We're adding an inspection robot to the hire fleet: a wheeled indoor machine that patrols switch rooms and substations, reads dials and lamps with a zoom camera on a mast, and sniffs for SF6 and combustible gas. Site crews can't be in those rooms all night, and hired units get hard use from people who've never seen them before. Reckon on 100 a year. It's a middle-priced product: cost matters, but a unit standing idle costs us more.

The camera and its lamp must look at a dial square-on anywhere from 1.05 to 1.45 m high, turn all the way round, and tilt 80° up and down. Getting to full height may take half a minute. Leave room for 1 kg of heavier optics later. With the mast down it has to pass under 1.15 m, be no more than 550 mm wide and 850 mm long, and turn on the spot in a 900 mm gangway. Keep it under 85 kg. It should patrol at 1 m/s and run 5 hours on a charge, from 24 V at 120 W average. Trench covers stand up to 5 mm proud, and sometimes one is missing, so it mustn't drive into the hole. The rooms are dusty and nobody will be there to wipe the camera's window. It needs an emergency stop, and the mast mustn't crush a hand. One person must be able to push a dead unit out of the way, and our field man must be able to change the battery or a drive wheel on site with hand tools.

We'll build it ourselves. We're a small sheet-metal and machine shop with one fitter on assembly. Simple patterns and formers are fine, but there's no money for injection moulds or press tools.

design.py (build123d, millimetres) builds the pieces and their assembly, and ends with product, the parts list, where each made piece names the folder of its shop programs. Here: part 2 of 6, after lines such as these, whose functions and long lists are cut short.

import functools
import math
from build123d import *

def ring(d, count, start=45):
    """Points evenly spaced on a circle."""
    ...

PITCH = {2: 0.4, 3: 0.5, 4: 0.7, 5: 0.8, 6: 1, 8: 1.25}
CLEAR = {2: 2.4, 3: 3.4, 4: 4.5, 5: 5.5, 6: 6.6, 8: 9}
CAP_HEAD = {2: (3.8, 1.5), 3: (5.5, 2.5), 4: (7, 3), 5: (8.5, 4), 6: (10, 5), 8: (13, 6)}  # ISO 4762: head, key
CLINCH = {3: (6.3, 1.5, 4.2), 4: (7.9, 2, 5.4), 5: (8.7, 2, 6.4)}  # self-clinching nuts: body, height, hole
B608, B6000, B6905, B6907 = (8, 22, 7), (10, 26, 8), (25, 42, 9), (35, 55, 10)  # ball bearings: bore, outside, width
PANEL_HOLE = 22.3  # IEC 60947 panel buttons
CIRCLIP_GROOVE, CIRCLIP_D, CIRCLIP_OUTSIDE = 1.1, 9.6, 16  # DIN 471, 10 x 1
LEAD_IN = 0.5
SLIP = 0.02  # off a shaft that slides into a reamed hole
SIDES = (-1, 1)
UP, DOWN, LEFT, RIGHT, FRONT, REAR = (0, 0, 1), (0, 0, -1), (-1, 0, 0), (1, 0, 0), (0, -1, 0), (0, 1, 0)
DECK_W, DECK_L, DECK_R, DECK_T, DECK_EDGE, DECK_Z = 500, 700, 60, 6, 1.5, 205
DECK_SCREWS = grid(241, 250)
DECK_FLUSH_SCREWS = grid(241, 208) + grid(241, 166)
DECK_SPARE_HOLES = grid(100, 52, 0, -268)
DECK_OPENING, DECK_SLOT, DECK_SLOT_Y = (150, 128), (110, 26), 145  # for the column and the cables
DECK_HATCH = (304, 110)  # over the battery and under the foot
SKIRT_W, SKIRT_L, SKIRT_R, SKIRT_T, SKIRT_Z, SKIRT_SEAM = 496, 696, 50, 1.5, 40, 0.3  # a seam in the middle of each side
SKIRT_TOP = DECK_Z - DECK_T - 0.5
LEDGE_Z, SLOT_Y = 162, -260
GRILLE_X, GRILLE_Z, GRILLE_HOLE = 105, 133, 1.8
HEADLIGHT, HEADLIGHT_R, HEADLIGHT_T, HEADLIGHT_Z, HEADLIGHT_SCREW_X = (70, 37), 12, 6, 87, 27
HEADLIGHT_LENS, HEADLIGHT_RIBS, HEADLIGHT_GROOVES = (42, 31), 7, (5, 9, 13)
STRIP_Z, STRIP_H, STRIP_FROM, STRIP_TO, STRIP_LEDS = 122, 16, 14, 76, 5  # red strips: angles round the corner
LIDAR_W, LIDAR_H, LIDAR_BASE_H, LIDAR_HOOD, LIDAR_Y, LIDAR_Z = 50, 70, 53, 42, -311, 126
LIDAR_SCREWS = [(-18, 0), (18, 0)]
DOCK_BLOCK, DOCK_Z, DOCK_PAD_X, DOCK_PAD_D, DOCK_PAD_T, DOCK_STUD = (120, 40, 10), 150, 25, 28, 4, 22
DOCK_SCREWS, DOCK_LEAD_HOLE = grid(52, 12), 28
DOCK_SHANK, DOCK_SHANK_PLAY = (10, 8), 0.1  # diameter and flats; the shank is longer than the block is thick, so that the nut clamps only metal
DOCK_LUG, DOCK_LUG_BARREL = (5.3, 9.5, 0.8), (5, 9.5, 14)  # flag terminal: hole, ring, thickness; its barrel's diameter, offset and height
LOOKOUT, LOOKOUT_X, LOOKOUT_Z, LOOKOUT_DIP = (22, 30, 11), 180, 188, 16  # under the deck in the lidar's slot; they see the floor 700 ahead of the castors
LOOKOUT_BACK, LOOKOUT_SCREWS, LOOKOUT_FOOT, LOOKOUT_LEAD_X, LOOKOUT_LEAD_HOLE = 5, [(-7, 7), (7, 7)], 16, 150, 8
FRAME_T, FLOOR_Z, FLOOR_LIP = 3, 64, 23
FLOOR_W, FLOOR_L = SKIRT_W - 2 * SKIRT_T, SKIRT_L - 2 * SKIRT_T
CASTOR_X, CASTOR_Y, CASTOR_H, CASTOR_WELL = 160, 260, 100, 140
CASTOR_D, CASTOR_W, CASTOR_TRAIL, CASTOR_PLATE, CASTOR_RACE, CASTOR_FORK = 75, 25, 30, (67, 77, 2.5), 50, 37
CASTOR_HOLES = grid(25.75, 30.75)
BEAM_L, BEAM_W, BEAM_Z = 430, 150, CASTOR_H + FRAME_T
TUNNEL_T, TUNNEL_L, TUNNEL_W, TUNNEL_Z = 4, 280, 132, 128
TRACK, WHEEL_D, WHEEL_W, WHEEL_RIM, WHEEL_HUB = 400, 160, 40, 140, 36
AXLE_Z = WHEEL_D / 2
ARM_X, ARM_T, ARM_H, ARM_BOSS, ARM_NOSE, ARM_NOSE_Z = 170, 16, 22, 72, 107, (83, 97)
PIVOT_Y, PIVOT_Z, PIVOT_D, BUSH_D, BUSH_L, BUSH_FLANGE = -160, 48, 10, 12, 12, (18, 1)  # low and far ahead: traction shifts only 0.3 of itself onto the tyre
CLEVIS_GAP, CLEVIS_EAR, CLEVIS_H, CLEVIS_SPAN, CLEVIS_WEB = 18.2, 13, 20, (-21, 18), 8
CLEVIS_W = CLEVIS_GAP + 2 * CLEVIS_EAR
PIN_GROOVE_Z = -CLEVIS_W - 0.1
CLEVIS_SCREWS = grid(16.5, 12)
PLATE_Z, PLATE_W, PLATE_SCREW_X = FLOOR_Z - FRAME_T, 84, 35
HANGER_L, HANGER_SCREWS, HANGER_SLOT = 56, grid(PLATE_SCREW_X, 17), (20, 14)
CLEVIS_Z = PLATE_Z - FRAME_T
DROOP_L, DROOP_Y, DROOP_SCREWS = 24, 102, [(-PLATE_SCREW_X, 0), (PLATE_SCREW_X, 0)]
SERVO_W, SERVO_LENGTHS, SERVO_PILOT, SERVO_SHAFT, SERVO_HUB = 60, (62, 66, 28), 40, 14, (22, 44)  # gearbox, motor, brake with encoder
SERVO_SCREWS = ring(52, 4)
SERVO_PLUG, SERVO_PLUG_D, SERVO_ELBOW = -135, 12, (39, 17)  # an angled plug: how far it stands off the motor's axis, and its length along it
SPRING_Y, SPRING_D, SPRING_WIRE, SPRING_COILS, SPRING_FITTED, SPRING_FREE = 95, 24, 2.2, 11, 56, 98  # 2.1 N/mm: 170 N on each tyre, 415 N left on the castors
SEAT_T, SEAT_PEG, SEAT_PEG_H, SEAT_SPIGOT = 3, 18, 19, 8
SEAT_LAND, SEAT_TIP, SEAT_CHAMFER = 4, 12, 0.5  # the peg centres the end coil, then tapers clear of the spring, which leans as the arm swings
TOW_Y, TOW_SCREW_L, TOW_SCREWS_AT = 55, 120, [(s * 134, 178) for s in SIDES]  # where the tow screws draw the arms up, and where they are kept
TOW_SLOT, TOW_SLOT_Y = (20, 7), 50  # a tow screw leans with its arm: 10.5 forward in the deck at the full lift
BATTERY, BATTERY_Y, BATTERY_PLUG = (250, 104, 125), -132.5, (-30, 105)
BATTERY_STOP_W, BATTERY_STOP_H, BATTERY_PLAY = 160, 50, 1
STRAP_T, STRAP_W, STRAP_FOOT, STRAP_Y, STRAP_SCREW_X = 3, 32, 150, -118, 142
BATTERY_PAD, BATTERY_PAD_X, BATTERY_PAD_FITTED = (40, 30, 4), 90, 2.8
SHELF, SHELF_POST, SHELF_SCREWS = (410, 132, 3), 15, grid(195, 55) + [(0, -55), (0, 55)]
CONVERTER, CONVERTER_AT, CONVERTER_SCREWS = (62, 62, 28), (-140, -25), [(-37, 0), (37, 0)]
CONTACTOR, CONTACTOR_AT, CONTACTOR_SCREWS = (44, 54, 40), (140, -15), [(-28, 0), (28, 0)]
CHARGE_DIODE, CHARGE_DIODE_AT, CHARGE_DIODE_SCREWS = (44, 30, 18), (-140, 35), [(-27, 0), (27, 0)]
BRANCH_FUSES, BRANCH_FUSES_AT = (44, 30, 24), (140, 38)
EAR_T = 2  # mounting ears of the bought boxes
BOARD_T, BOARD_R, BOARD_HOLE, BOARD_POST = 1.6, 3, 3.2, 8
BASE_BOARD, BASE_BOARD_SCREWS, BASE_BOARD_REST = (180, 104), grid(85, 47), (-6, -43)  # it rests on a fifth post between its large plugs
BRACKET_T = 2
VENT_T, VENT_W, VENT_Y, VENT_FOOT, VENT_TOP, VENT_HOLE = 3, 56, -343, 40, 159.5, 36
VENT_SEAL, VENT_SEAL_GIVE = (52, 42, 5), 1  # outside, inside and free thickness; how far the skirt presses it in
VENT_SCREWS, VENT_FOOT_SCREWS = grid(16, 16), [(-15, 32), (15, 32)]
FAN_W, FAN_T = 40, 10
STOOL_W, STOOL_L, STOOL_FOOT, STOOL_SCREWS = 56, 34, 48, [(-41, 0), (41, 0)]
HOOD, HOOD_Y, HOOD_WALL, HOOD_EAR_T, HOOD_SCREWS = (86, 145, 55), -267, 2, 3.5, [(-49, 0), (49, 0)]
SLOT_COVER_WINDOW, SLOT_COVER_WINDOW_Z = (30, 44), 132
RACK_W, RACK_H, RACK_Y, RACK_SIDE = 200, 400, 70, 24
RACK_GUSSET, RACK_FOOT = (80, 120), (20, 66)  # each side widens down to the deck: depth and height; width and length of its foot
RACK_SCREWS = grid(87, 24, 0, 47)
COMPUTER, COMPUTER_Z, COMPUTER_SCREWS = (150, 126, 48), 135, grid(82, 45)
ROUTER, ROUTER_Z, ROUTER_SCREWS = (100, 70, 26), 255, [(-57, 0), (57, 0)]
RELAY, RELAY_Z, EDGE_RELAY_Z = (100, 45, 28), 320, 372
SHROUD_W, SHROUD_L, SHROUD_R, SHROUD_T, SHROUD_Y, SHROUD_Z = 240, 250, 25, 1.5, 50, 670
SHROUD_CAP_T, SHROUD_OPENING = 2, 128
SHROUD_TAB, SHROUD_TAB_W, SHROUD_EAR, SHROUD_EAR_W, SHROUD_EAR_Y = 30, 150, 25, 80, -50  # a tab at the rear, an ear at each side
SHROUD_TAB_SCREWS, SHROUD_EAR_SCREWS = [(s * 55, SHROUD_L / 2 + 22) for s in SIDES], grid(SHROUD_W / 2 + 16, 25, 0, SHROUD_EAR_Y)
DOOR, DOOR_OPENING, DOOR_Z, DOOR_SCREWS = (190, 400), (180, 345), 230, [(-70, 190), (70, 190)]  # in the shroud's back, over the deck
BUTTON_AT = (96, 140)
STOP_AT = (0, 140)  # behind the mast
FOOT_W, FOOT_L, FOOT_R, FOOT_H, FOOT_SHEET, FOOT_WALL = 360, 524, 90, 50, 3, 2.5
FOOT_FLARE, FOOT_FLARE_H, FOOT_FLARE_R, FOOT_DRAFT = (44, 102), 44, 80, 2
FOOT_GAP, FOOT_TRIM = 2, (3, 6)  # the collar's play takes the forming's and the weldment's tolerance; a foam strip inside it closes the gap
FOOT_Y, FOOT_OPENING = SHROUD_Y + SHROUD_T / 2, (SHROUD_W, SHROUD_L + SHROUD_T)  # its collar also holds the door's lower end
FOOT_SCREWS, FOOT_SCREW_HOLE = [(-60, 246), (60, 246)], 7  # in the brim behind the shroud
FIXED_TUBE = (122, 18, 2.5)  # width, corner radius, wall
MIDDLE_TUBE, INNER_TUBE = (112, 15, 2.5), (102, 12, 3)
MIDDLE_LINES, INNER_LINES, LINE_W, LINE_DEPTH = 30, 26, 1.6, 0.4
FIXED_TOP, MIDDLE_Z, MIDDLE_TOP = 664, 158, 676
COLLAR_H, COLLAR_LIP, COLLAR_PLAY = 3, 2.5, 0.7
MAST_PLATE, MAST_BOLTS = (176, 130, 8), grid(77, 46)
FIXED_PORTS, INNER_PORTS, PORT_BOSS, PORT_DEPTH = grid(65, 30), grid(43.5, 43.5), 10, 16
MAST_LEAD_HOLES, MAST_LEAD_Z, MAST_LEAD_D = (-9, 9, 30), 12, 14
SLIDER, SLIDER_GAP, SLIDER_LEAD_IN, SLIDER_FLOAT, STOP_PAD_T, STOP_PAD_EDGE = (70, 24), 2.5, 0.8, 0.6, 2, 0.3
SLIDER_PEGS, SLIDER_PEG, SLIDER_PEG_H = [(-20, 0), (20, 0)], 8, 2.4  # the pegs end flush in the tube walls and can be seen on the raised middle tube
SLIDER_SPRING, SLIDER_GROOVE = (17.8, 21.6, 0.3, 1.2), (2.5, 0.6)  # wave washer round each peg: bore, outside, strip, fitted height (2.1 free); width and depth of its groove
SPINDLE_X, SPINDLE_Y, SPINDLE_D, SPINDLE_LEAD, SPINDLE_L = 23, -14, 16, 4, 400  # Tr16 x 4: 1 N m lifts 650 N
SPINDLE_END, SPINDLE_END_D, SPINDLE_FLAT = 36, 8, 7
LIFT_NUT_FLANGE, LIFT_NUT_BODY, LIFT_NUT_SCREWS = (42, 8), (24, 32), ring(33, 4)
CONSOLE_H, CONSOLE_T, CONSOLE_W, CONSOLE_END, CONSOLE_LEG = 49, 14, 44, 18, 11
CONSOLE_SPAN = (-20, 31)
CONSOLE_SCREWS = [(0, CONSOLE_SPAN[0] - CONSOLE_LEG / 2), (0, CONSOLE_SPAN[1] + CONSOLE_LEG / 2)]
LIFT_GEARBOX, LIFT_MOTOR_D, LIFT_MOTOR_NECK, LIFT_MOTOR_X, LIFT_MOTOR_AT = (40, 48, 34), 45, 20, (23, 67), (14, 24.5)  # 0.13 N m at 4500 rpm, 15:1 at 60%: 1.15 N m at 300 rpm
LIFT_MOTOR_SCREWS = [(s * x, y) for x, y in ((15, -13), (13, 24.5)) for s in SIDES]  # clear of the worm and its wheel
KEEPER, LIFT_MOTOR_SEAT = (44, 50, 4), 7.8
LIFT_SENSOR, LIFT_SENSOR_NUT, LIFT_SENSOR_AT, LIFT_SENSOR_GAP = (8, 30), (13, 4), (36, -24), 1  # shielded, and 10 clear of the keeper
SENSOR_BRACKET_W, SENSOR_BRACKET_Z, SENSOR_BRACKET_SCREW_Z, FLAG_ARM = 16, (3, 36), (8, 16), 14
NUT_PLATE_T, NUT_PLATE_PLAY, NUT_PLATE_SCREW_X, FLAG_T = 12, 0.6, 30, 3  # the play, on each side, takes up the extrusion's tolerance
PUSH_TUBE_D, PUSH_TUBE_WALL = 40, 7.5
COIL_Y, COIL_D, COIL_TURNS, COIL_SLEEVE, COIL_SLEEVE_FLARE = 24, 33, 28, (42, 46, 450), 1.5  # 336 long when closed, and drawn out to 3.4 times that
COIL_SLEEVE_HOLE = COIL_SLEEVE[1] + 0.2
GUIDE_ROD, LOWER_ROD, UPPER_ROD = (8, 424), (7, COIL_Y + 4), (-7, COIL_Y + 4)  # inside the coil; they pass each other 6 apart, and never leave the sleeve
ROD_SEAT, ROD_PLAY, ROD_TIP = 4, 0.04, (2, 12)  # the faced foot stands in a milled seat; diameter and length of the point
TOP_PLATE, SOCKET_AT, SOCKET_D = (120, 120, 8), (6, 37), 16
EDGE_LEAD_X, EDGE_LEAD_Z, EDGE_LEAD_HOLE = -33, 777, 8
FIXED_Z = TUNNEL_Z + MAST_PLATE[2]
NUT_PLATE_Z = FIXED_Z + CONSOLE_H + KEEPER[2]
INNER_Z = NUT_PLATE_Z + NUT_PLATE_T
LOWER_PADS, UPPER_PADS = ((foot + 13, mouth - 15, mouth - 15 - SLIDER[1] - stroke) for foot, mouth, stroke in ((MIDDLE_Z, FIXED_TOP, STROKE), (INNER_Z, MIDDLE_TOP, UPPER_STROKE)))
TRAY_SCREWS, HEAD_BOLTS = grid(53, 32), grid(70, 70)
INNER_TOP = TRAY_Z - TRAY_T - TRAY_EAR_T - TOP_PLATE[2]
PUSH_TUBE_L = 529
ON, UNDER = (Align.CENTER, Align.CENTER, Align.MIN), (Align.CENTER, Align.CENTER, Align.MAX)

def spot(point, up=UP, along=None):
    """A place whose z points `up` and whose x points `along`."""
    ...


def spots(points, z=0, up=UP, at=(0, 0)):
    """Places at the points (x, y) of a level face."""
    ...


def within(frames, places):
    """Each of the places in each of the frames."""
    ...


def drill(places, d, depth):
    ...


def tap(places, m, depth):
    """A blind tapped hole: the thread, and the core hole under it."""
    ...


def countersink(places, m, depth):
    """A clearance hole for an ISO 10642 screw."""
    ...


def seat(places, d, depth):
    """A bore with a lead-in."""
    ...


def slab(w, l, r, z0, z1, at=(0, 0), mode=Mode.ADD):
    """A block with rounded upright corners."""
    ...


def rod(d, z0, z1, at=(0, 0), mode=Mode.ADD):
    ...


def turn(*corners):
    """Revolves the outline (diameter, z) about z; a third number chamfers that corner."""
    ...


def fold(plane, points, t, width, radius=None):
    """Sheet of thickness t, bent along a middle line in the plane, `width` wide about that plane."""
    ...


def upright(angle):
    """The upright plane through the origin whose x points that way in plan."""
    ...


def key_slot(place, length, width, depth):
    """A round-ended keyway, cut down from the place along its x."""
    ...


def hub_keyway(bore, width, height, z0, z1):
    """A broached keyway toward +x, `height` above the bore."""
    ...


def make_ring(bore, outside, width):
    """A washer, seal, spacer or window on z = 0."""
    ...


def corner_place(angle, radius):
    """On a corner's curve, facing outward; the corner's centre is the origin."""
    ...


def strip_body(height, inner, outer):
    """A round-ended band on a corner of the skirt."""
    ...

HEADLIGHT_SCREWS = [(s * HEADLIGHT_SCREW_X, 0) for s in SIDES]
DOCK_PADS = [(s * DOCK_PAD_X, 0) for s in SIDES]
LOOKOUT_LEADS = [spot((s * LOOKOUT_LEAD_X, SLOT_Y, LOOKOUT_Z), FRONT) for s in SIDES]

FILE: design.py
def make_ledge():
    """Floor and back wall of the lidar's slot; open behind the lidar, so that the skirt comes off forward."""
    t = SKIRT_T
    with BuildPart() as ledge:
        fold(Plane.YZ, [(-SKIRT_L / 2, LEDGE_Z - t / 2), (SLOT_Y + t / 2, LEDGE_Z - t / 2), (SLOT_Y + t / 2, SKIRT_TOP)], t, SKIRT_W)
        slab(FLOOR_W - 0.2, FLOOR_L - 0.2, SKIRT_R - t - 0.1, SKIRT_Z, DECK_Z, mode=Mode.INTERSECT)
        slab(LIDAR_W + 2, 3 * LIDAR_W + 2, 3, SKIRT_Z, DECK_Z, (0, LIDAR_Y + LIDAR_W), Mode.SUBTRACT)
        drill(LOOKOUT_LEADS, LOOKOUT_LEAD_HOLE, t)
    return ledge.part


def make_lookout_bracket():
    """Its foot lies on the ledge's back wall; its top, z = 0, aims a look-ahead sensor at the floor."""
    t, (w, l, _), dip = BRACKET_T, LOOKOUT, math.radians(LOOKOUT_DIP)
    knee = l / 2 + LOOKOUT_BACK + t / 2 * (1 - math.sin(dip)) / math.cos(dip)
    with BuildPart() as bracket:
        fold(Plane.YZ, [(knee - LOOKOUT_FOOT * math.sin(dip), -t / 2 - LOOKOUT_FOOT * math.cos(dip)), (knee, -t / 2), (-l / 2, -t / 2)], t, w)
        drill(spots(LOOKOUT_SCREWS), 3, t)
    return bracket.part


def make_lookout():
    """Laser distance sensor on z = 0; its window looks to -y."""
    w, l, h = LOOKOUT
    with BuildPart() as sensor:
        slab(w, l, 2, 0, h)
        with Locations((0, -l / 2, h / 2)):
            Box(w - 6, 1, h - 4, mode=Mode.SUBTRACT)
        drill(spots(LOOKOUT_SCREWS, h), CLEAR[3], h)
    return sensor.part


def make_slot_cover():
    """Stands on the front beam and closes the ledge behind the lidar"""
    t, front, back, level = SKIRT_T, LIDAR_Y + LIDAR_W / 2 + 1 + SKIRT_T / 2, SLOT_Y + SKIRT_T / 2, LEDGE_Z - SKIRT_T / 2
    with BuildPart() as cover:
        fold(Plane.YZ, [(front, BEAM_Z), (front, level), (back, level), (back, SKIRT_TOP)], t, LIDAR_W + 1)
        with BuildSketch(Plane.XZ.offset(-front)), Locations((0, SLOT_COVER_WINDOW_Z)):  # for the leads
            RectangleRounded(*SLOT_COVER_WINDOW, 4)
        extrude(amount=t, both=True, mode=Mode.SUBTRACT)
    return cover.part


def make_deck():
    """z = 0 is its top."""
    with BuildPart() as deck:
        slab(DECK_W, DECK_L, DECK_R, -DECK_T, 0)
        chamfer(deck.edges().group_by(Axis.Z)[-1], DECK_EDGE)
        slab(*DECK_OPENING, 6, -DECK_T, 0, mode=Mode.SUBTRACT)
        slab(*DECK_SLOT, 12, -DECK_T, 0, (0, DECK_SLOT_Y), Mode.SUBTRACT)
        slab(*DECK_HATCH, 10, -DECK_T, 0, (0, BATTERY_Y), Mode.SUBTRACT)
        drill(spots(DECK_SCREWS), CLEAR[4], DECK_T)
        countersink(spots(DECK_FLUSH_SCREWS), 4, DECK_T)
        drill(spots(DECK_SPARE_HOLES) + spots(SHROUD_EAR_SCREWS + SHROUD_TAB_SCREWS, at=(0, SHROUD_Y)) + spots(FOOT_SCREWS, at=(0, FOOT_Y)), 4, DECK_T)
        for s in SIDES:
            key_slot(spot((s * ARM_X, TOW_SLOT_Y, 0), UP, REAR), *TOW_SLOT, DECK_T)
        drill(spots(TOW_SCREWS_AT), 6, DECK_T)
        drill(spots(RACK_SCREWS, at=(0, RACK_Y)), 5, DECK_T)
    return deck.part


def make_deck_grommet():
    """Lines the cables' slot; z = 0 is the deck's top."""
    w, l = DECK_SLOT
    with BuildPart() as strip:
        slab(w + 4, l + 4, 14, 0, 1.5)
        slab(w, l, 12, -DECK_T, 0)
        slab(w + 4, l + 4, 14, -DECK_T - 1.5, -DECK_T)
        slab(w - 3, l - 3, 10.5, -DECK_T - 1.5, 1.5, mode=Mode.SUBTRACT)
    return strip.part


def make_marker_strip():
    """Red lens that stands through its window, on a flange behind the skirt."""
    inner = SKIRT_R - SKIRT_T
    length = 2 * inner * math.sin(math.radians(STRIP_TO - STRIP_FROM) / 2 + STRIP_H / 2 / inner) - 1
    with BuildPart() as strip:
        with BuildSketch(upright(135)):
            SlotOverall(length, STRIP_H - 0.8)
        extrude(amount=2 * SKIRT_R)
        add(Pos(0, 0, -STRIP_H) * make_ring(2 * inner - 2, 2 * SKIRT_R + 2, 2 * STRIP_H), mode=Mode.INTERSECT)
        add(strip_body(STRIP_H + 6, inner - 4, inner - 0.05))
        step = (STRIP_TO - STRIP_FROM - 4) / (STRIP_LEDS - 1)
        with Locations(*[corner_place(STRIP_FROM + 2 + k * step, SKIRT_R + 0.5) for k in range(STRIP_LEDS)]):
            Cone(4, 2.5, 1.5, align=ON)
    return strip.part


def make_headlight():
    with BuildPart() as lamp:
        slab(*HEADLIGHT, HEADLIGHT_R, 0, HEADLIGHT_T)
        chamfer(lamp.edges().group_by(Axis.Z)[-1], 1.5)
        slab(*HEADLIGHT_LENS, 6, HEADLIGHT_T - 2, HEADLIGHT_T, mode=Mode.SUBTRACT)
        with Locations(*[(0, s * y, HEADLIGHT_T) for y in HEADLIGHT_GROOVES for s in SIDES]):  # between the ribs of its flanks
            Box(HEADLIGHT[0], 1.5, 1, align=UNDER, mode=Mode.SUBTRACT)
        drill(spots(HEADLIGHT_SCREWS, HEADLIGHT_T), CLEAR[3], HEADLIGHT_T)
    return lamp.part


def make_headlight_lens():
    top = HEADLIGHT_T + 4
    with BuildPart() as lens:
        slab(*HEADLIGHT_LENS, 6, HEADLIGHT_T - 2, top)
        chamfer(lens.edges().group_by(Axis.Z)[-1], 1.5)
        with Locations((0, 0, top)), GridLocations(0, HEADLIGHT_LENS[1] / (HEADLIGHT_RIBS + 1), 1, HEADLIGHT_RIBS):
            Box(HEADLIGHT[0], 1, 0.6, align=UNDER, mode=Mode.SUBTRACT)
    return lens.part


def dock_shank(play=0):
    """Its two flats keep a contact from turning."""
    d, flats = (size + 2 * play for size in DOCK_SHANK)
    with BuildSketch() as section:
        Circle(d / 2)
        Rectangle(d, flats, mode=Mode.INTERSECT)
    return section.sketch


def make_dock_block():
    w, h, t = DOCK_BLOCK
    with BuildPart() as block:
        slab(w, h, 6, 0, t)
        drill(spots(DOCK_SCREWS, t), CLEAR[3], t)
        for pad in DOCK_PADS:
            extrude(Pos(*pad) * dock_shank(DOCK_SHANK_PLAY), amount=t, mode=Mode.SUBTRACT)
    return block.part


DOCK_SHANK_L = DOCK_BLOCK[2] + DOCK_SHANK_PLAY


def make_dock_contact():
    """A pad, a shank through the block, and an M5 stud for the lug."""
    with BuildPart() as pad:
        turn((0, -DOCK_STUD), (5, -DOCK_STUD, 0.5), (5, 0), (DOCK_PAD_D, 0), (DOCK_PAD_D, DOCK_PAD_T, 1), (0, DOCK_PAD_T))
        extrude(dock_shank(), amount=-DOCK_SHANK_L)
    return pad.part


def make_dock_lug():
    """Its ring lies on z = 0; its barrel stands beside the stud, toward +x."""
    (hole, outside, t), (barrel, offset, top) = DOCK_LUG, DOCK_LUG_BARREL
    with BuildPart() as lug:
        rod(outside, 0, t)
        slab(offset + barrel / 2, barrel, 1, 0, t, (offset / 2 + barrel / 4, 0))
        rod(barrel - 0.2, 0, top, (offset, 0))
        Hole(hole / 2)
    return lug.part


# ================================================================ Running gear
def make_swing_arm():
    """Lies in x-y, x rearward and y up; the origin is the wheel's axle, on the inner face of the right arm."""
    pivot, (low, high) = (PIVOT_Y, PIVOT_Z - AXLE_Z), (z - AXLE_Z for z in ARM_NOSE_Z)
    with BuildPart() as arm:
        with BuildSketch() as plan:
            Circle(ARM_BOSS / 2)
            with Locations((pivot[0] / 2, pivot[1] / 2)):
                SlotCenterToCenter(math.hypot(*pivot), ARM_H, rotation=math.degrees(math.atan(pivot[1] / pivot[0])))
            with Locations((0, low)):
                Rectangle(ARM_NOSE, high - low, align=(Align.MIN, Align.MIN))
            fillet([v for v in plan.vertices() if abs(math.hypot(v.X, v.Y) - ARM_BOSS / 2) < 0.01 and abs(v.Y) > 0.1], 9)
        extrude(amount=ARM_T)
        for z, way in ((0, DOWN), (ARM_T, UP)):
            seat([spot((0, 0, z), way)], SERVO_PILOT, ARM_T)
            seat([spot((*pivot, z), way)], PIVOT_D, ARM_T)
        drill(spots(SERVO_SCREWS, ARM_T), CLEAR[5], ARM_T)
        drill([spot((SPRING_Y, high, ARM_T / 2), REAR)], SEAT_SPIGOT, high - low)
        drill([spot((TOW_Y, high, ARM_T / 2), REAR)], 6, high - low)
        drill([spot((pivot[0], pivot[1] - ARM_H / 2, ARM_T / 2), FRONT)], 5, ARM_H / 2)  # the set screw that holds the pin
    return arm.part


def make_clevis():
    """Hangs under z = 0, with a bush in each ear."""
    (front, rear), axis = CLEVIS_SPAN, PIVOT_Z - CLEVIS_Z
    with BuildPart() as clevis:
        with Locations((0, (front + rear) / 2, 0)):
            Box(CLEVIS_W, rear - front, CLEVIS_H, align=UNDER)
        chamfer(clevis.edges().group_by(Axis.Z)[0].filter_by(Axis.X), 3)
        with Locations((0, (front + rear) / 2 + CLEVIS_WEB, 0)):
            Box(CLEVIS_GAP, rear - front, CLEVIS_H, align=UNDER, mode=Mode.SUBTRACT)
        seat([spot((CLEVIS_W / 2, 0, axis), RIGHT)], BUSH_D, CLEVIS_W)
        tap(spots(CLEVIS_SCREWS), 5, 11)
    return clevis.part


def make_hanger_plate():
    """Under the floor, with the clevis under it and a slot for the arm; z = 0 is its top."""
    with BuildPart() as plate:
        slab(PLATE_W, HANGER_L, 6, -FRAME_T, 0)
        slab(HANGER_SLOT[0], HANGER_L, 3, -FRAME_T, 0, (0, HANGER_L / 2 - HANGER_SLOT[1]), Mode.SUBTRACT)
        drill(spots(HANGER_SCREWS + CLEVIS_SCREWS), CLEAR[5], FRAME_T)
    return plate.part


def make_droop_plate():
    """Under the floor; the arm's nose comes down on it."""
    with BuildPart() as plate:
        slab(PLATE_W, DROOP_L, 6, -FRAME_T, 0)
        drill(spots(DROOP_SCREWS), CLEAR[5], FRAME_T)
    return plate.part


def make_pivot_pin():
    """z = 0 under the head; a DIN 471 circlip holds it."""
    d, groove = PIVOT_D - 1.5 * SLIP, PIN_GROOVE_Z
    with BuildPart() as pin:
        turn((0, groove - 4), (d, groove - 4, LEAD_IN), (d, groove - CIRCLIP_GROOVE), (CIRCLIP_D, groove - CIRCLIP_GROOVE), (CIRCLIP_D, groove), (d, groove), (d, 0), (15, 0), (15, 3, LEAD_IN), (0, 3))
    return pin.part


def make_pivot_bush():
    with BuildPart() as bush:
        turn((PIVOT_D + 0.04, 0), (BUSH_FLANGE[0], 0), (BUSH_FLANGE[0], -BUSH_FLANGE[1]), (BUSH_D, -BUSH_FLANGE[1]), (BUSH_D, -BUSH_L), (PIVOT_D + 0.04, -BUSH_L))
    return bush.part


def make_spring_seat():
    """Pressed in by its spigot and kept down by the spring; the pegs of two seats meet as the bump stop."""
    spigot, top = SEAT_SPIGOT + 0.08, SEAT_T + SEAT_PEG_H
    with BuildPart() as piece:
        turn((0, -10), (spigot, -10, LEAD_IN), (spigot, 0), (SPRING_D + 2, 0), (SPRING_D + 2, SEAT_T), (SEAT_PEG, SEAT_T), (SEAT_PEG, SEAT_T + SEAT_LAND),
             (SEAT_TIP, top, SEAT_CHAMFER), (0, top))
    return piece.part


def make_wheel_spring():
    with BuildPart() as spring:
        rod(SPRING_D, 0, SPRING_FITTED)
        Hole(SPRING_D / 2 - SPRING_WIRE)
    return spring.part


def make_wheel_servo():
    """Gearbox, motor, brake and encoder behind z = 0; the plug stands on +x and leads the cable along the motor."""
    (gearbox, motor, brake), (offset, elbow) = SERVO_LENGTHS, SERVO_ELBOW
    with BuildPart() as servo:
        slab(SERVO_W, SERVO_W, 5, -12, 0)
        rod(SERVO_W - 2, -gearbox, 0)
        slab(SERVO_W, SERVO_W, 9, -gearbox - motor, 12 - gearbox)
        rod(SERVO_W - 4, -gearbox - motor - brake, 0)
        rod(SERVO_PILOT - SLIP, 0, 3)
        with Locations(spot((0, 0, SERVO_PLUG), RIGHT)):
            Cylinder(SERVO_PLUG_D / 2 - 1, offset, align=ON)
        rod(SERVO_PLUG_D, SERVO_PLUG - SERVO_PLUG_D / 2, SERVO_PLUG + elbow, (offset, 0))
        drill([Pos(0, 0, 3)], SERVO_SHAFT + 3.1, 23)
        drill(spots(SERVO_SCREWS), 5, 11)
    return servo.part


def make_wheel_shaft():
    start, end = SERVO_HUB
    with BuildPart() as shaft:
        turn((0, -19.95), (SERVO_SHAFT + 3, -19.95), (SERVO_SHAFT + 3, start), (SERVO_SHAFT, start), (SERVO_SHAFT, end - 0.3, LEAD_IN), (0, end - 0.3))
        key_slot(spot((SERVO_SHAFT / 2, 0, (start + end) / 2), RIGHT, UP), 16, 5, 3)
        drill([Pos(0, 0, end)], 5, 13)
    return shaft.part


WHEEL_MIDDLE = TRACK / 2 - ARM_X + ARM_T / 2  # from the gearbox's face


def make_wheel_core():
    (start, end), near, far = SERVO_HUB, WHEEL_MIDDLE - WHEEL_W / 2, WHEEL_MIDDLE + WHEEL_W / 2
    with BuildPart() as core:
        turn((SERVO_SHAFT, start, LEAD_IN), (WHEEL_HUB, start), (WHEEL_HUB, end - 9), (WHEEL_RIM - 10, end - 9), (WHEEL_RIM - 10, near), (WHEEL_RIM, near),
             (WHEEL_RIM, far), (WHEEL_RIM - 10, far), (WHEEL_RIM - 10, end), (SERVO_SHAFT, end))
        hub_keyway(SERVO_SHAFT, 5, 2.3, start, end)
        drill(spots(ring(84, 6), end), 28, 9)
    return core.part


def make_tyre():
    with BuildPart() as tyre:
        rod(WHEEL_D, WHEEL_MIDDLE - WHEEL_W / 2, WHEEL_MIDDLE + WHEEL_W / 2)
        fillet(tyre.edges().filter_by(GeomType.CIRCLE), 4)
        Hole(WHEEL_RIM / 2)
    return tyre.part


CASTOR_AXLE = (0, CASTOR_TRAIL, CASTOR_D / 2 - CASTOR_H)
CASTOR_CROWN = -CASTOR_PLATE[2] - 9


def make_castor_plate():
    w, l, t = CASTOR_PLATE
    with BuildPart() as plate:
        slab(w, l, 6, -t, 0)
        turn((0, -t), (CASTOR_RACE - 14, -t), (CASTOR_RACE - 4, -t - 4.4), (10, -t - 4.4), (10, CASTOR_CROWN - 2.6), (15, CASTOR_CROWN - 2.6), (10, CASTOR_CROWN - 5), (0, CASTOR_CROWN - 5))
        drill(spots(CASTOR_HOLES), 8.2, t)
    return plate.part


def make_castor_fork():
    t = CASTOR_PLATE[2]
    x = (CASTOR_FORK - t) / 2
    with BuildPart() as fork:
        fold(Plane.XZ, [(-x, -CASTOR_H), (-x, CASTOR_CROWN - t / 2), (x, CASTOR_CROWN - t / 2), (x, -CASTOR_H)], t, 2 * CASTOR_D)
        with BuildSketch(Plane.YZ):
            y, z = CASTOR_AXLE[1:]
            Polygon((-CASTOR_RACE / 2, CASTOR_CROWN), (-CASTOR_RACE / 2, CASTOR_CROWN - 9), (y - 4, z - 10), (y + 10, z - 10), (y + 10, z + 5), (CASTOR_RACE / 2, CASTOR_CROWN), align=None)
        extrude(amount=CASTOR_D, both=True, mode=Mode.INTERSECT)
        rod(CASTOR_RACE, CASTOR_CROWN, CASTOR_CROWN + 4.5)
        rod(10.2, CASTOR_CROWN - t, 0, mode=Mode.SUBTRACT)
        with Locations(spot(CASTOR_AXLE, RIGHT)):
            Cylinder(4, CASTOR_FORK + 1)
    return fork.part


def make_castor_wheel():
    with BuildPart() as wheel:
        with Locations(spot(CASTOR_AXLE, RIGHT)):
            Cylinder(CASTOR_D / 2, CASTOR_W)
        fillet(wheel.edges().filter_by(GeomType.CIRCLE), 4)
        with Locations(spot(CASTOR_AXLE, RIGHT)):
            Cylinder(9, CASTOR_FORK - 2 * CASTOR_PLATE[2] - 0.4)
            Cylinder(4.1, CASTOR_FORK, mode=Mode.SUBTRACT)
    return wheel.part


# ================================================================ Supply, electronics and sensors
def make_battery():
    with BuildPart() as pack:
        slab(BATTERY[0], BATTERY[1], 6, 0, BATTERY[2])
        chamfer(pack.edges().group_by(Axis.Z)[-1], 3)
        with Locations(spot((BATTERY[0] / 2, *BATTERY_PLUG), RIGHT)):  # plug
            Cylinder(10, 10, align=ON)
    return pack.part


def make_battery_strap():
    t, x, top = STRAP_T, BATTERY[0] / 2 + 0.3 + STRAP_T / 2, BATTERY[2] + BATTERY_PAD_FITTED + STRAP_T / 2
    with BuildPart() as strap:
        fold(Plane.XZ, [(-STRAP_FOOT, t / 2), (-x, t / 2), (-x, top), (x, top), (x, t / 2), (STRAP_FOOT, t / 2)], t, STRAP_W)
        drill(spots([(s * STRAP_SCREW_X, 0) for s in SIDES], t), CLEAR[5], t)
    return strap.part


def make_battery_pad():
    """Firm sponge rubber under the strap; drawn free, and squeezed by 30% when fitted."""
    w, l, t = BATTERY_PAD
    with BuildPart() as pad:
        slab(w, l, 3, 0, t)
    return pad.part


def make_battery_stop():
    """Between the floor and the tunnel; the front beam stops the pack's other side."""
    t, y, top = BRACKET_T, BATTERY_Y + BATTERY[1] / 2 + BATTERY_PLAY + BRACKET_T / 2, BATTERY_STOP_H - BRACKET_T / 2
    with BuildPart() as stop:
        fold(Plane.YZ, [(y, 0), (y, top), (-TUNNEL_W / 2, top)], t, BATTERY_STOP_W)
    return stop.part


SHELF_UNIT_SCREWS = [p for at, screws in ((CONVERTER_AT, CONVERTER_SCREWS), (CONTACTOR_AT, CONTACTOR_SCREWS), (CHARGE_DIODE_AT, CHARGE_DIODE_SCREWS), (BRANCH_FUSES_AT, CHARGE_DIODE_SCREWS))
                     for p in spots(screws, at=at)]


def make_shelf():
    """z = 0 is its top."""
    w, l, t = SHELF
    with BuildPart() as shelf:
        slab(w, l, 8, -t, 0)
        drill(spots(SHELF_SCREWS), CLEAR[3], t)
        drill(SHELF_UNIT_SCREWS, 3, t)
        drill(spots(BASE_BOARD_SCREWS + [BASE_BOARD_REST]), 3, t)
    return shelf.part


def bare_board(size, screws):
    with BuildPart() as board:
        slab(*size, BOARD_R, 0, BOARD_T)
        drill(spots(screws, BOARD_T), BOARD_HOLE, BOARD_T)
    return board.part


def make_base_board():
    return bare_board(BASE_BOARD, BASE_BOARD_SCREWS)


def make_vent_bracket():
    """Holds the speaker or the fan behind a grille; its front face is y = 0."""
    t, middle = VENT_T, spot((0, 0, GRILLE_Z - BEAM_Z), FRONT, RIGHT)
    with BuildPart() as bracket:
        fold(Plane.YZ, [(VENT_FOOT, t / 2), (t / 2, t / 2), (t / 2, VENT_TOP - BEAM_Z)], t, VENT_W)
        drill([middle], VENT_HOLE, t)
        drill(within([middle], spots(VENT_SCREWS)), 3, t)
        drill(spots(VENT_FOOT_SCREWS, t), CLEAR[3], t)
    return bracket.part


def make_vent_seal():
    """Between a bracket and its grille; drawn free, and squeezed by 30% when fitted."""
    outside, inside, t = VENT_SEAL
    with BuildPart() as seal:
        slab(outside, outside, 5, 0, t)
        slab(inside, inside, 3, 0, t, mode=Mode.SUBTRACT)
    return seal.part


def make_sensor_hood():
    """Leads the room's air from the fan over the three sensor modules, and lets it out at the rear."""
    (w, l, h), t = HOOD, HOOD_WALL
    with BuildPart() as hood:
        slab(2 * HOOD_SCREWS[1][0] + 10, 14, 3, 0, HOOD_EAR_T)
        slab(w, l, 1, 0, h)
        with Locations((0, t, 0)):
            Box(w - 2 * t, l, h - t, align=ON, mode=Mode.SUBTRACT)
        Box(VENT_W + 1, l, GRILLE_Z + FAN_W / 2 + 0.5 - BEAM_Z, align=ON, mode=Mode.SUBTRACT)  # round the fan
        drill(spots(HOOD_SCREWS, HOOD_EAR_T), CLEAR[3], HOOD_EAR_T)
    return hood.part


def make_speaker():
    with BuildPart() as speaker:
        turn((0, 7), (14, 7), (VENT_HOLE - 2, 0), (VENT_HOLE, 0), (VENT_HOLE, 3), (24, 10), (24, 18), (0, 18))
        with BuildSketch():
            RectangleRounded(FAN_W, FAN_W, 4)
            Circle(VENT_HOLE / 2 - 0.5, mode=Mode.SUBTRACT)
        extrude(amount=EAR_T)
        drill(spots(VENT_SCREWS, EAR_T), CLEAR[3], EAR_T)
    return speaker.part


def make_fan():
    with BuildPart() as fan:
        slab(FAN_W, FAN_W, 4, 0, FAN_T)
        Hole(VENT_HOLE / 2 + 1)
        rod(20, 1, FAN_T)
        with Locations((0, 0, FAN_T)), PolarLocations(14, 4):
            Box(11, 2, 2, align=UNDER)
        with Locations((0, 0, 4)), PolarLocations(13, 7), Locations(Rot(35, 0, 0)):
            Box(9, 8, 0.8)
        drill(spots(VENT_SCREWS, FAN_T), CLEAR[3], FAN_T)
    return fan.part


def make_lidar_stool():
    t, x, top = BRACKET_T, (STOOL_W + BRACKET_T) / 2, LIDAR_Z - BEAM_Z
    with BuildPart() as stool:
        fold(Plane.XZ, [(-STOOL_FOOT, t / 2), (-x, t / 2), (-x, top - t / 2), (x, top - t / 2), (x, t / 2), (STOOL_FOOT, t / 2)], t, STOOL_L)
        drill(spots(STOOL_SCREWS, t), CLEAR[3], t)
        drill(spots(LIDAR_SCREWS, top), CLEAR[3], t)
    return stool.part


def make_lidar():
    with BuildPart() as lidar:
        slab(LIDAR_W, LIDAR_W, 3, 0, LIDAR_BASE_H)
        chamfer(lidar.edges().group_by(Axis.Z)[-1], 1.5)
        turn((0, LIDAR_BASE_H), (LIDAR_HOOD, LIDAR_BASE_H), (LIDAR_HOOD - 2, LIDAR_H, 1), (0, LIDAR_H))
        drill(spots(LIDAR_SCREWS, 0, DOWN), 3, 7)
    return lidar.part


def make_rack():
    """Stands behind the mast and carries the computer, the router and both safety relays; its front face is y = 0."""
    t, x = BRACKET_T, (RACK_W - BRACKET_T) / 2
    (depth, height), (foot_w, foot_l) = RACK_GUSSET, RACK_FOOT
    with BuildPart() as rack:
        fold(Plane.XY.offset(RACK_H / 2 + t), [(-x, RACK_SIDE), (-x, t / 2), (x, t / 2), (x, RACK_SIDE)], t, RACK_H - 2 * t)
        for s in SIDES:
            with BuildSketch(Plane.YZ.offset(s * x)):
                Polygon((RACK_SIDE, 2 * t), (depth, 2 * t), (depth, 6 * t), (RACK_SIDE, height), align=None)
            extrude(amount=t / 2, both=True)
            fold(Plane.XZ.offset(foot_l / 2 - depth), [(s * (RACK_W / 2 - foot_w), t / 2), (s * x, t / 2), (s * x, 4 * t)], t, foot_l)
        drill(spots(RACK_SCREWS, t), CLEAR[5], t)
        for z, screws in ((COMPUTER_Z, COMPUTER_SCREWS), (ROUTER_Z, ROUTER_SCREWS), (RELAY_Z, ROUTER_SCREWS), (EDGE_RELAY_Z, ROUTER_SCREWS)):
            drill(within([spot((0, t, z), REAR, RIGHT)], spots(screws)), CLINCH[4][2], t)
    return rack.part


def make_panel_body(head_d, head_h, depth):
    """The barrel of a 22 mm panel unit, with its collar on z = 0 and a well for the moving part."""
    with BuildPart() as body:
        turn((0, -depth), (20, -depth), (20, -16), (22, -16), (22, 0), (head_d, 0), (head_d, head_h, 0.8), (17.2, head_h), (17.2, -8), (0, -8))
    return body.part


def make_stop_head():
    with BuildPart() as head:
        turn((0, -3), (17, -3), (17, 16), (40, 18), (40, 26, 3), (0, 29))
    return head.part


def make_switch_knob():
    with BuildPart() as knob:
        rod(17, -7.9, 10)
        slab(8, 30, 3, 10, 24)
    return knob.part


def make_antenna():
    with BuildPart() as puck:
        turn((0, -14), (12, -14), (12, 0), (46, 0), (44, 15, 4), (0, 15))
    return puck.part


# ================================================================ Shroud and foot
DOOR_PLACE = spot((0, SHROUD_L / 2, DOOR_Z), REAR, LEFT)  # in the shroud's coordinates

def shroud_wall(end):
    """The front (-1) or rear (1) U with its rolled corners; z = 0 is the deck."""
    t, top = SHROUD_T, SHROUD_Z - SHROUD_CAP_T - DECK_Z
    x, y = (SHROUD_W - t) / 2, end * (SHROUD_L - t) / 2
    fold(Plane.XY.offset(top / 2 + t), [(-x, 0), (-x, y), (x, y), (x, 0)], t, top - 2 * t, SHROUD_R - t)


def make_shroud_half():
    """The front one; its ears stand at the sides, clear of the battery's hatch."""
    t, x = SHROUD_T, (SHROUD_W - SHROUD_T) / 2
    with BuildPart() as half:
        shroud_wall(-1)
        for s in SIDES:
            fold(Plane.XZ.offset(-SHROUD_EAR_Y), [(s * (x + SHROUD_EAR), t / 2), (s * x, t / 2), (s * x, 4 * t)], t, SHROUD_EAR_W)
        drill(spots(SHROUD_EAR_SCREWS, t), CLEAR[4], t)
    return half.part


def make_shroud_back():
    """The computer, the router and the safety relays come out through its opening."""
    t, y = SHROUD_T, (SHROUD_L - SHROUD_T) / 2
    with BuildPart() as back:
        shroud_wall(1)
        fold(Plane.YZ, [(y + SHROUD_TAB, t / 2), (y, t / 2), (y, 4 * t)], t, SHROUD_TAB_W)
        with BuildSketch(Plane(DOOR_PLACE)):
            RectangleRounded(*DOOR_OPENING, 8)
        extrude(amount=-t, mode=Mode.SUBTRACT)
        drill(spots(SHROUD_TAB_SCREWS, t), CLEAR[4], t)
        drill(within([DOOR_PLACE], spots(DOOR_SCREWS)), CLINCH[4][2], t)
    return back.part


def make_shroud_door():
    with BuildPart() as door:
        slab(*DOOR, 8, 0, SHROUD_T)
        drill(spots(DOOR_SCREWS, SHROUD_T), CLEAR[4], SHROUD_T)
    return door.part


def make_shroud_cap():
    """The origin is on the mast's axis, on top."""
    with BuildPart() as cap:
        slab(SHROUD_W, SHROUD_L, SHROUD_R, -SHROUD_CAP_T, 0, (0, SHROUD_Y))
        slab(SHROUD_OPENING, SHROUD_OPENING, 4, -SHROUD_CAP_T, 0, mode=Mode.SUBTRACT)
        drill(spots([BUTTON_AT, STOP_AT]), PANEL_HOLE, SHROUD_CAP_T)
    return cap.part


def foot_form(wall, top):
    """All that lies under the foot's inner face (wall = 0) or outer face: a hollow flare, then a collar up to `top`."""
    def section(angle, z=None):
        rise, run = 1 - math.cos(math.radians(angle)), 1 - math.sin(math.radians(angle))
        level = FOOT_FLARE_H * rise + wall * math.sqrt(1 - rise)
        out = FOOT_GAP + wall + (FOOT_H - (z or level)) * math.tan(math.radians(FOOT_DRAFT)) * (1 - run)
        w, l = (size + 2 * (out + (flare - wall) * run) for size, flare in zip(FOOT_OPENING, FOOT_FLARE))
        return Plane.XY.offset((z or level) - 0.3 * run) * RectangleRounded(w, l, SHROUD_R + out + (FOOT_FLARE_R - SHROUD_R) * run, mode=Mode.PRIVATE)

    flare = [section(angle).face() for angle in range(4, 85, 10)]
    collar = [flare[-1], section(90, top).face()]
    with BuildPart() as form:
        loft(flare)
        loft(collar, ruled=True)
    return form.part


def make_foot():
    inside, outside = foot_form(0, FOOT_H + 1), foot_form(FOOT_WALL, FOOT_H)
    with BuildPart() as foot:
        slab(FOOT_W, FOOT_L, FOOT_R, 0, FOOT_WALL)
        add(outside)
        add(inside, mode=Mode.SUBTRACT)
        drill(spots(FOOT_SCREWS, 2 * FOOT_WALL), FOOT_SCREW_HOLE, 2 * FOOT_WALL)
    return foot.part


def make_foot_trim():
    """Foam strip just under the collar's rim; drawn free, and squeezed by 25% when fitted."""
    (t, h), (w, l), top = FOOT_TRIM, FOOT_OPENING, FOOT_H - 1
    with BuildPart() as trim:
        for out, mode in ((FOOT_GAP + 0.3, Mode.ADD), (FOOT_GAP + 0.3 - t, Mode.SUBTRACT)):
            slab(w + 2 * out, l + 2 * out, SHROUD_R + out, top - h, top, mode=mode)
    return trim.part


# ================================================================ Mast
FACES = [Rot(0, 0, a) for a in (0, 90, 180, 270)]  # right, rear, left, front
RIGID_FACES, SPRUNG_FACES = slice(0, 4, 3), slice(1, 3)


def on_faces(half_width, z, way=1):
    """A place in the middle of each of a tube's four faces, looking out (1) or in (-1)."""
    return within(FACES, [spot((half_width, 0, z), (way, 0, 0), REAR)])


def tube_section(size, lines=0, ports=()):
    """An extruded square tube with its fine lines and M5 screw ports."""
    w, r, wall = size
    with BuildSketch() as section:
        RectangleRounded(w, w, r)
        RectangleRounded(w - 2 * wall, w - 2 * wall, r - wall, mode=Mode.SUBTRACT)
        if lines:
            with PolarLocations(w / 2, 4), GridLocations(0, 2 * lines, 1, 2):
                Rectangle(2 * LINE_DEPTH, LINE_W, mode=Mode.SUBTRACT)
        if ports:
            with Locations(*ports):
                Circle(PORT_BOSS / 2)
                Circle((5 - PITCH[5]) / 2, mode=Mode.SUBTRACT)
    return section.sketch


def peg_holes(size, z, faces=slice(None)):
    drill(within(on_faces(size[0] / 2, z)[faces], spots(SLIDER_PEGS)), SLIDER_PEG, size[2])


def make_fixed_tube():
    with BuildPart() as tube:
        extrude(tube_section(FIXED_TUBE, ports=FIXED_PORTS), amount=FIXED_TOP - FIXED_Z)
        drill(spots(FIXED_PORTS, 0, DOWN), 5, PORT_DEPTH)
        peg_holes(FIXED_TUBE, LOWER_PADS[1] - FIXED_Z)
        drill([spot((x, FIXED_TUBE[0] / 2, MAST_LEAD_Z), REAR) for x in MAST_LEAD_HOLES], MAST_LEAD_D, FIXED_TUBE[2])
    return tube.part


def nut_plate_screws(half_width, z=0):
    """One on each side. Their heads stand in the tube's holes as pegs, so that they don't draw its walls in."""
    return within(on_faces(half_width, z + NUT_PLATE_T / 2), [Pos(NUT_PLATE_SCREW_X, 0)])


def make_middle_tube():
    with BuildPart() as tube:
        extrude(tube_section(MIDDLE_TUBE, MIDDLE_LINES), amount=MIDDLE_TOP - MIDDLE_Z)
        peg_holes(MIDDLE_TUBE, LOWER_PADS[0] - MIDDLE_Z)
        peg_holes(MIDDLE_TUBE, LOWER_PADS[2] - MIDDLE_Z, RIGID_FACES)
        peg_holes(MIDDLE_TUBE, UPPER_PADS[1] - MIDDLE_Z)
        drill(nut_plate_screws(MIDDLE_TUBE[0] / 2, NUT_PLATE_Z - MIDDLE_Z), CAP_HEAD[4][0] + 0.1, MIDDLE_TUBE[2])
    return tube.part


def make_inner_tube():
    length = INNER_TOP - INNER_Z
    with BuildPart() as tube:
        extrude(tube_section(INNER_TUBE, INNER_LINES, INNER_PORTS), amount=length)
        drill(spots(INNER_PORTS, length), 5, PORT_DEPTH)
        peg_holes(INNER_TUBE, UPPER_PADS[0] - INNER_Z)
        peg_holes(INNER_TUBE, UPPER_PADS[2] - INNER_Z, RIGID_FACES)
        drill([spot((EDGE_LEAD_X, INNER_TUBE[0] / 2, EDGE_LEAD_Z - INNER_Z), REAR)], EDGE_LEAD_HOLE, INNER_TUBE[2])
    return tube.part


def guide_pad(t, peg_fit, lead_in):
    """Lies on z = 0; its pegs point down into the tube."""
    with BuildPart() as pad:
        slab(*SLIDER, 4, 0, t)
        chamfer(pad.edges().group_by(Axis.Z)[-1], lead_in)
        for at in SLIDER_PEGS:
            rod(SLIDER_PEG + peg_fit, -SLIDER_PEG_H, 0, at)
        chamfer(pad.edges().group_by(Axis.Z)[0], LEAD_IN)
    return pad.part


def make_slider():
    """Its pegs are pressed in."""
    return guide_pad(SLIDER_GAP, 0.06, SLIDER_LEAD_IN)


def slider_grooves():
    middle, width = sum(SLIDER_SPRING[:2]) / 4, SLIDER_GROOVE[0]
    with BuildSketch() as grooves, Locations(*SLIDER_PEGS):
        Circle(middle + width / 2)
        Circle(middle - width / 2, mode=Mode.SUBTRACT)
    return grooves.sketch


def make_sprung_slider():
    """Floats on its pegs, over two wave washers."""
    with BuildPart() as slider:
        add(guide_pad(SLIDER_GAP - SLIDER_FLOAT, -0.04, SLIDER_LEAD_IN))
        extrude(slider_grooves(), amount=SLIDER_GROOVE[1], mode=Mode.SUBTRACT)
    return slider.part


def make_stop_pad():
    """Runs clear of the outer tube, and meets the rigid slider in its mouth at the end of the stroke."""
    return guide_pad(STOP_PAD_T, 0.06, STOP_PAD_EDGE)


def collar(size, inner):
    """Sits on a tube's end and clears the next tube all round."""
    (w, r, wall), (bore, bore_r, _) = size, inner
    with BuildPart() as frame:
        slab(w, w, r, 0, COLLAR_H)
        chamfer(frame.edges().group_by(Axis.Z)[-1], 1)
        slab(w - 2 * wall - 0.4, w - 2 * wall - 0.4, r - wall - 0.2, -COLLAR_LIP, 0)
        slab(bore + 2 * COLLAR_PLAY, bore + 2 * COLLAR_PLAY, bore_r + COLLAR_PLAY, -COLLAR_LIP, COLLAR_H, mode=Mode.SUBTRACT)
    return frame.part


def make_fixed_collar():
    return collar(FIXED_TUBE, MIDDLE_TUBE)


def make_middle_collar():
    return collar(MIDDLE_TUBE, INNER_TUBE)


LOWER_SPINDLE, UPPER_SPINDLE = (-SPINDLE_X, SPINDLE_Y), (SPINDLE_X, SPINDLE_Y)


def make_mast_plate():
    w, l, t = MAST_PLATE
    with BuildPart() as plate:
        slab(w, l, 8, 0, t)
        drill(spots(MAST_BOLTS, t), CLEAR[8], t)
        countersink(spots(FIXED_PORTS, 0, DOWN), 5, t)
        countersink(spots(CONSOLE_SCREWS, 0, DOWN, LOWER_SPINDLE), 6, t)
        countersink(spots([LOWER_ROD], 0, DOWN), 4, t)
        drill(spots([LOWER_ROD], t), GUIDE_ROD[0], ROD_SEAT)
    return plate.part


def make_top_plate():
    w, l, t = TOP_PLATE
    with BuildPart() as plate:
        slab(w, l, 12, 0, t)
        countersink(spots(INNER_PORTS, t), 5, t)
        countersink(spots(CONSOLE_SCREWS, t, UP, UPPER_SPINDLE), 6, t)
        drill(spots(TRAY_SCREWS, t), 5, t)
        countersink(spots([UPPER_ROD], t), 4, t)
        drill(spots([UPPER_ROD], 0, DOWN), GUIDE_ROD[0], ROD_SEAT)
        drill(spots([SOCKET_AT], t), SOCKET_D + 0.3, t)
    return plate.part


def make_head_socket():
    """In the top plate, with its flange on z = 0."""
    d = SOCKET_D
    with BuildPart() as socket:
        turn((0, -16), (d, -16), (d, 0), (d + 4, 0), (d + 4, 3), (d, 3), (d, 12), (0, 12))
    return socket.part


def make_head_plug():
    d = SOCKET_D
    with BuildPart() as plug:
        turn((d, 4), (d + 4, 4), (d + 4, 18), (d + 1, 20), (d + 1, 38, 3), (0, 38), (0, 12), (d, 12))
    return plug.part


NUT_PLATE_W = MIDDLE_TUBE[0] - 2 * (MIDDLE_TUBE[2] + NUT_PLATE_PLAY)


def make_nut_plate():
    """Closes the middle tube, and carries the lower nut, the push tube and the coil's sleeve."""
    (_, r, wall), t = MIDDLE_TUBE, NUT_PLATE_T
    with BuildPart() as plate:
        slab(NUT_PLATE_W, NUT_PLATE_W, r - wall, 0, t)
        drill(spots([LOWER_SPINDLE], t), SPINDLE_D + 3, t)
        drill(spots([(0, COIL_Y)], t), COIL_SLEEVE_HOLE, t)
        drill(spots(LIFT_NUT_SCREWS, t, UP, LOWER_SPINDLE), 4, t)
        countersink(spots(LIFT_NUT_SCREWS, 0, DOWN, UPPER_SPINDLE), 4, t)
        tap(nut_plate_screws(NUT_PLATE_W / 2), 4, 11)
    return plate.part


def make_push_tube():
    with BuildPart() as tube:
        rod(PUSH_TUBE_D, 0, PUSH_TUBE_L)
        Hole(PUSH_TUBE_D / 2 - PUSH_TUBE_WALL)
        tap(spots(LIFT_NUT_SCREWS, 0, DOWN) + spots(LIFT_NUT_SCREWS, PUSH_TUBE_L), 4, 12)
    return tube.part


def make_coil_sleeve():
    """Keeps the coiled cables from the spindles and from every edge; both mouths are flared."""
    bore, outside, length = COIL_SLEEVE
    with BuildPart() as sleeve:
        turn((bore, 0, COIL_SLEEVE_FLARE), (outside, 0), (outside, length), (bore, length, COIL_SLEEVE_FLARE))
    return sleeve.part


def make_guide_rod():
    """Steadies that part of the coil which is outside the sleeve; its point turns the other rod aside."""
    (d, length), (tip, point), foot = GUIDE_ROD, ROD_TIP, ROD_SEAT + 1
    with BuildPart() as guide:
        turn((0, 0), (d - ROD_PLAY, 0, 0.3), (d - ROD_PLAY, foot), (d, foot + 1), (d, length - point), (tip, length, 0.4), (0, length))
        tap([spot((0, 0, 0), DOWN)], 4, 11)
    return guide.part


BRACKET_SCREWS = [spot((CONSOLE_W / 2, LIFT_SENSOR_AT[1], z), RIGHT) for z in SENSOR_BRACKET_SCREW_Z]


def make_console():
    """Bridges the lift motor and holds the spindle's bearing; its legs stand on z = 0."""
    (near, far), w, end = CONSOLE_SPAN, CONSOLE_W / 2, CONSOLE_END / 2
    side = [(end, near - CONSOLE_LEG), (w, near + 2), (w, far - CONSOLE_LEG), (end, far + CONSOLE_LEG)]
    with BuildPart() as console:
        with BuildSketch() as plan:
            Polygon((w, near - CONSOLE_LEG), *side[2:], *[(-x, y) for x, y in side[::-1]], align=None)  # one corner is square, for the sensor's bracket
            fillet(plan.vertices(), 4)
        extrude(amount=CONSOLE_H)
        with Locations((0, (near + far) / 2, 0)):
            Box(CONSOLE_W, far - near, CONSOLE_H - CONSOLE_T, align=ON, mode=Mode.SUBTRACT)
        seat([Pos(0, 0, CONSOLE_H)], B6000[1], B6000[2])
        drill([Pos(0, 0, CONSOLE_H)], B6000[1] - 4, CONSOLE_T)
        drill(spots(LIFT_MOTOR_SCREWS, CONSOLE_H), CLEAR[4], CONSOLE_T)
        tap(spots(CONSOLE_SCREWS, 0, DOWN), 6, 14)
        tap(BRACKET_SCREWS, 3, 7)
    return console.part


def make_keeper():
    w, l, t = KEEPER
    with BuildPart() as keeper:
        slab(w, l, 5, 0, t, (0, sum(CONSOLE_SPAN) / 2))
        Hole(B6000[1] / 2 - 2)
        drill(spots(LIFT_MOTOR_SCREWS, t), 4, t)
    return keeper.part


def make_home_flag():
    """Lies on the upper nut; its arm reaches under the home sensor."""
    x, y = -LIFT_SENSOR_AT[0], LIFT_SENSOR_AT[1]
    with BuildPart() as flag:
        with BuildSketch():
            Circle(LIFT_NUT_FLANGE[0] / 2 + 1)
            SlotCenterPoint((x / 2, y / 2), (x, y), FLAG_ARM)
            Circle(SPINDLE_D / 2 + 2, mode=Mode.SUBTRACT)
        extrude(amount=FLAG_T)
        countersink(spots(LIFT_NUT_SCREWS, FLAG_T), 4, FLAG_T)
    return flag.part


def make_lift_motor():
    """Worm gearbox with a brushless outer-rotor motor and its driver, drawn in the console's coordinates."""
    (w, l, h), top = LIFT_GEARBOX, CONSOLE_H - CONSOLE_T
    with BuildPart() as motor:
        slab(w, l, 6, top - h, top, (0, sum(CONSOLE_SPAN) / 2))
        for d, (start, end) in ((LIFT_MOTOR_NECK, (0, LIFT_MOTOR_X[0])), (LIFT_MOTOR_D, LIFT_MOTOR_X)):
            with Locations(spot((start, *LIFT_MOTOR_AT), RIGHT)):
                Cylinder(d / 2, end - start, align=ON)
        drill([Pos(0, 0, top)], 16.1, h - 6)
        drill(spots(LIFT_MOTOR_SCREWS, top), CLEAR[4], h)
        drill(spots(LIFT_MOTOR_SCREWS, 0, DOWN), 7.6, LIFT_MOTOR_SEAT)
    return motor.part


def spindle_end(z0, z1, play=0, mode=Mode.ADD):
    """The D section by which the motor turns the spindle."""
    with BuildSketch(Plane.XY.offset(z0)) as section:
        Circle(SPINDLE_END_D / 2 + play)
        with Locations((SPINDLE_FLAT + play, 0)):
            Rectangle(SPINDLE_END_D, SPINDLE_END_D, mode=Mode.SUBTRACT)
    extrude(section.sketch, amount=z1 - z0, mode=mode)


def make_lift_hub():
    """The gear motor's hollow output."""
    top = CONSOLE_H - CONSOLE_T
    with BuildPart() as hub:
        rod(16, top - LIFT_GEARBOX[2] + 6.05, top)
        spindle_end(CONSOLE_H - SPINDLE_END - 2, top, SLIP, Mode.SUBTRACT)
    return hub.part


def make_spindle():
    """z = 0 is the shoulder that stands on the bearing."""
    d, groove, end = B6000[0], -B6000[2], 1 - CONSOLE_T
    with BuildPart() as spindle:
        turn((0, end), (d, end, LEAD_IN), (d, groove - CIRCLIP_GROOVE), (CIRCLIP_D, groove - CIRCLIP_GROOVE), (CIRCLIP_D, groove), (d, groove), (d, 0), (SPINDLE_D, 0), (SPINDLE_D, SPINDLE_L, 2), (0, SPINDLE_L))
        spindle_end(-SPINDLE_END, end)
    return spindle.part


def make_lift_nut():
    (flange, t), (body, length) = LIFT_NUT_FLANGE, LIFT_NUT_BODY
    with BuildPart() as nut:
        turn((SPINDLE_D, 0), (flange, 0), (flange, t), (body, t), (body, length, LEAD_IN), (SPINDLE_D, length))
        drill(spots(LIFT_NUT_SCREWS, t), CLEAR[4], t)
    return nut.part


def make_lift_sensor():
    """Inductive switch; z = 0 is its face."""
    d, length = LIFT_SENSOR
    with BuildPart() as sensor:
        turn((0, -length), (d, -length, 0.5), (d, 0, 0.5), (0, 0))
    return sensor.part
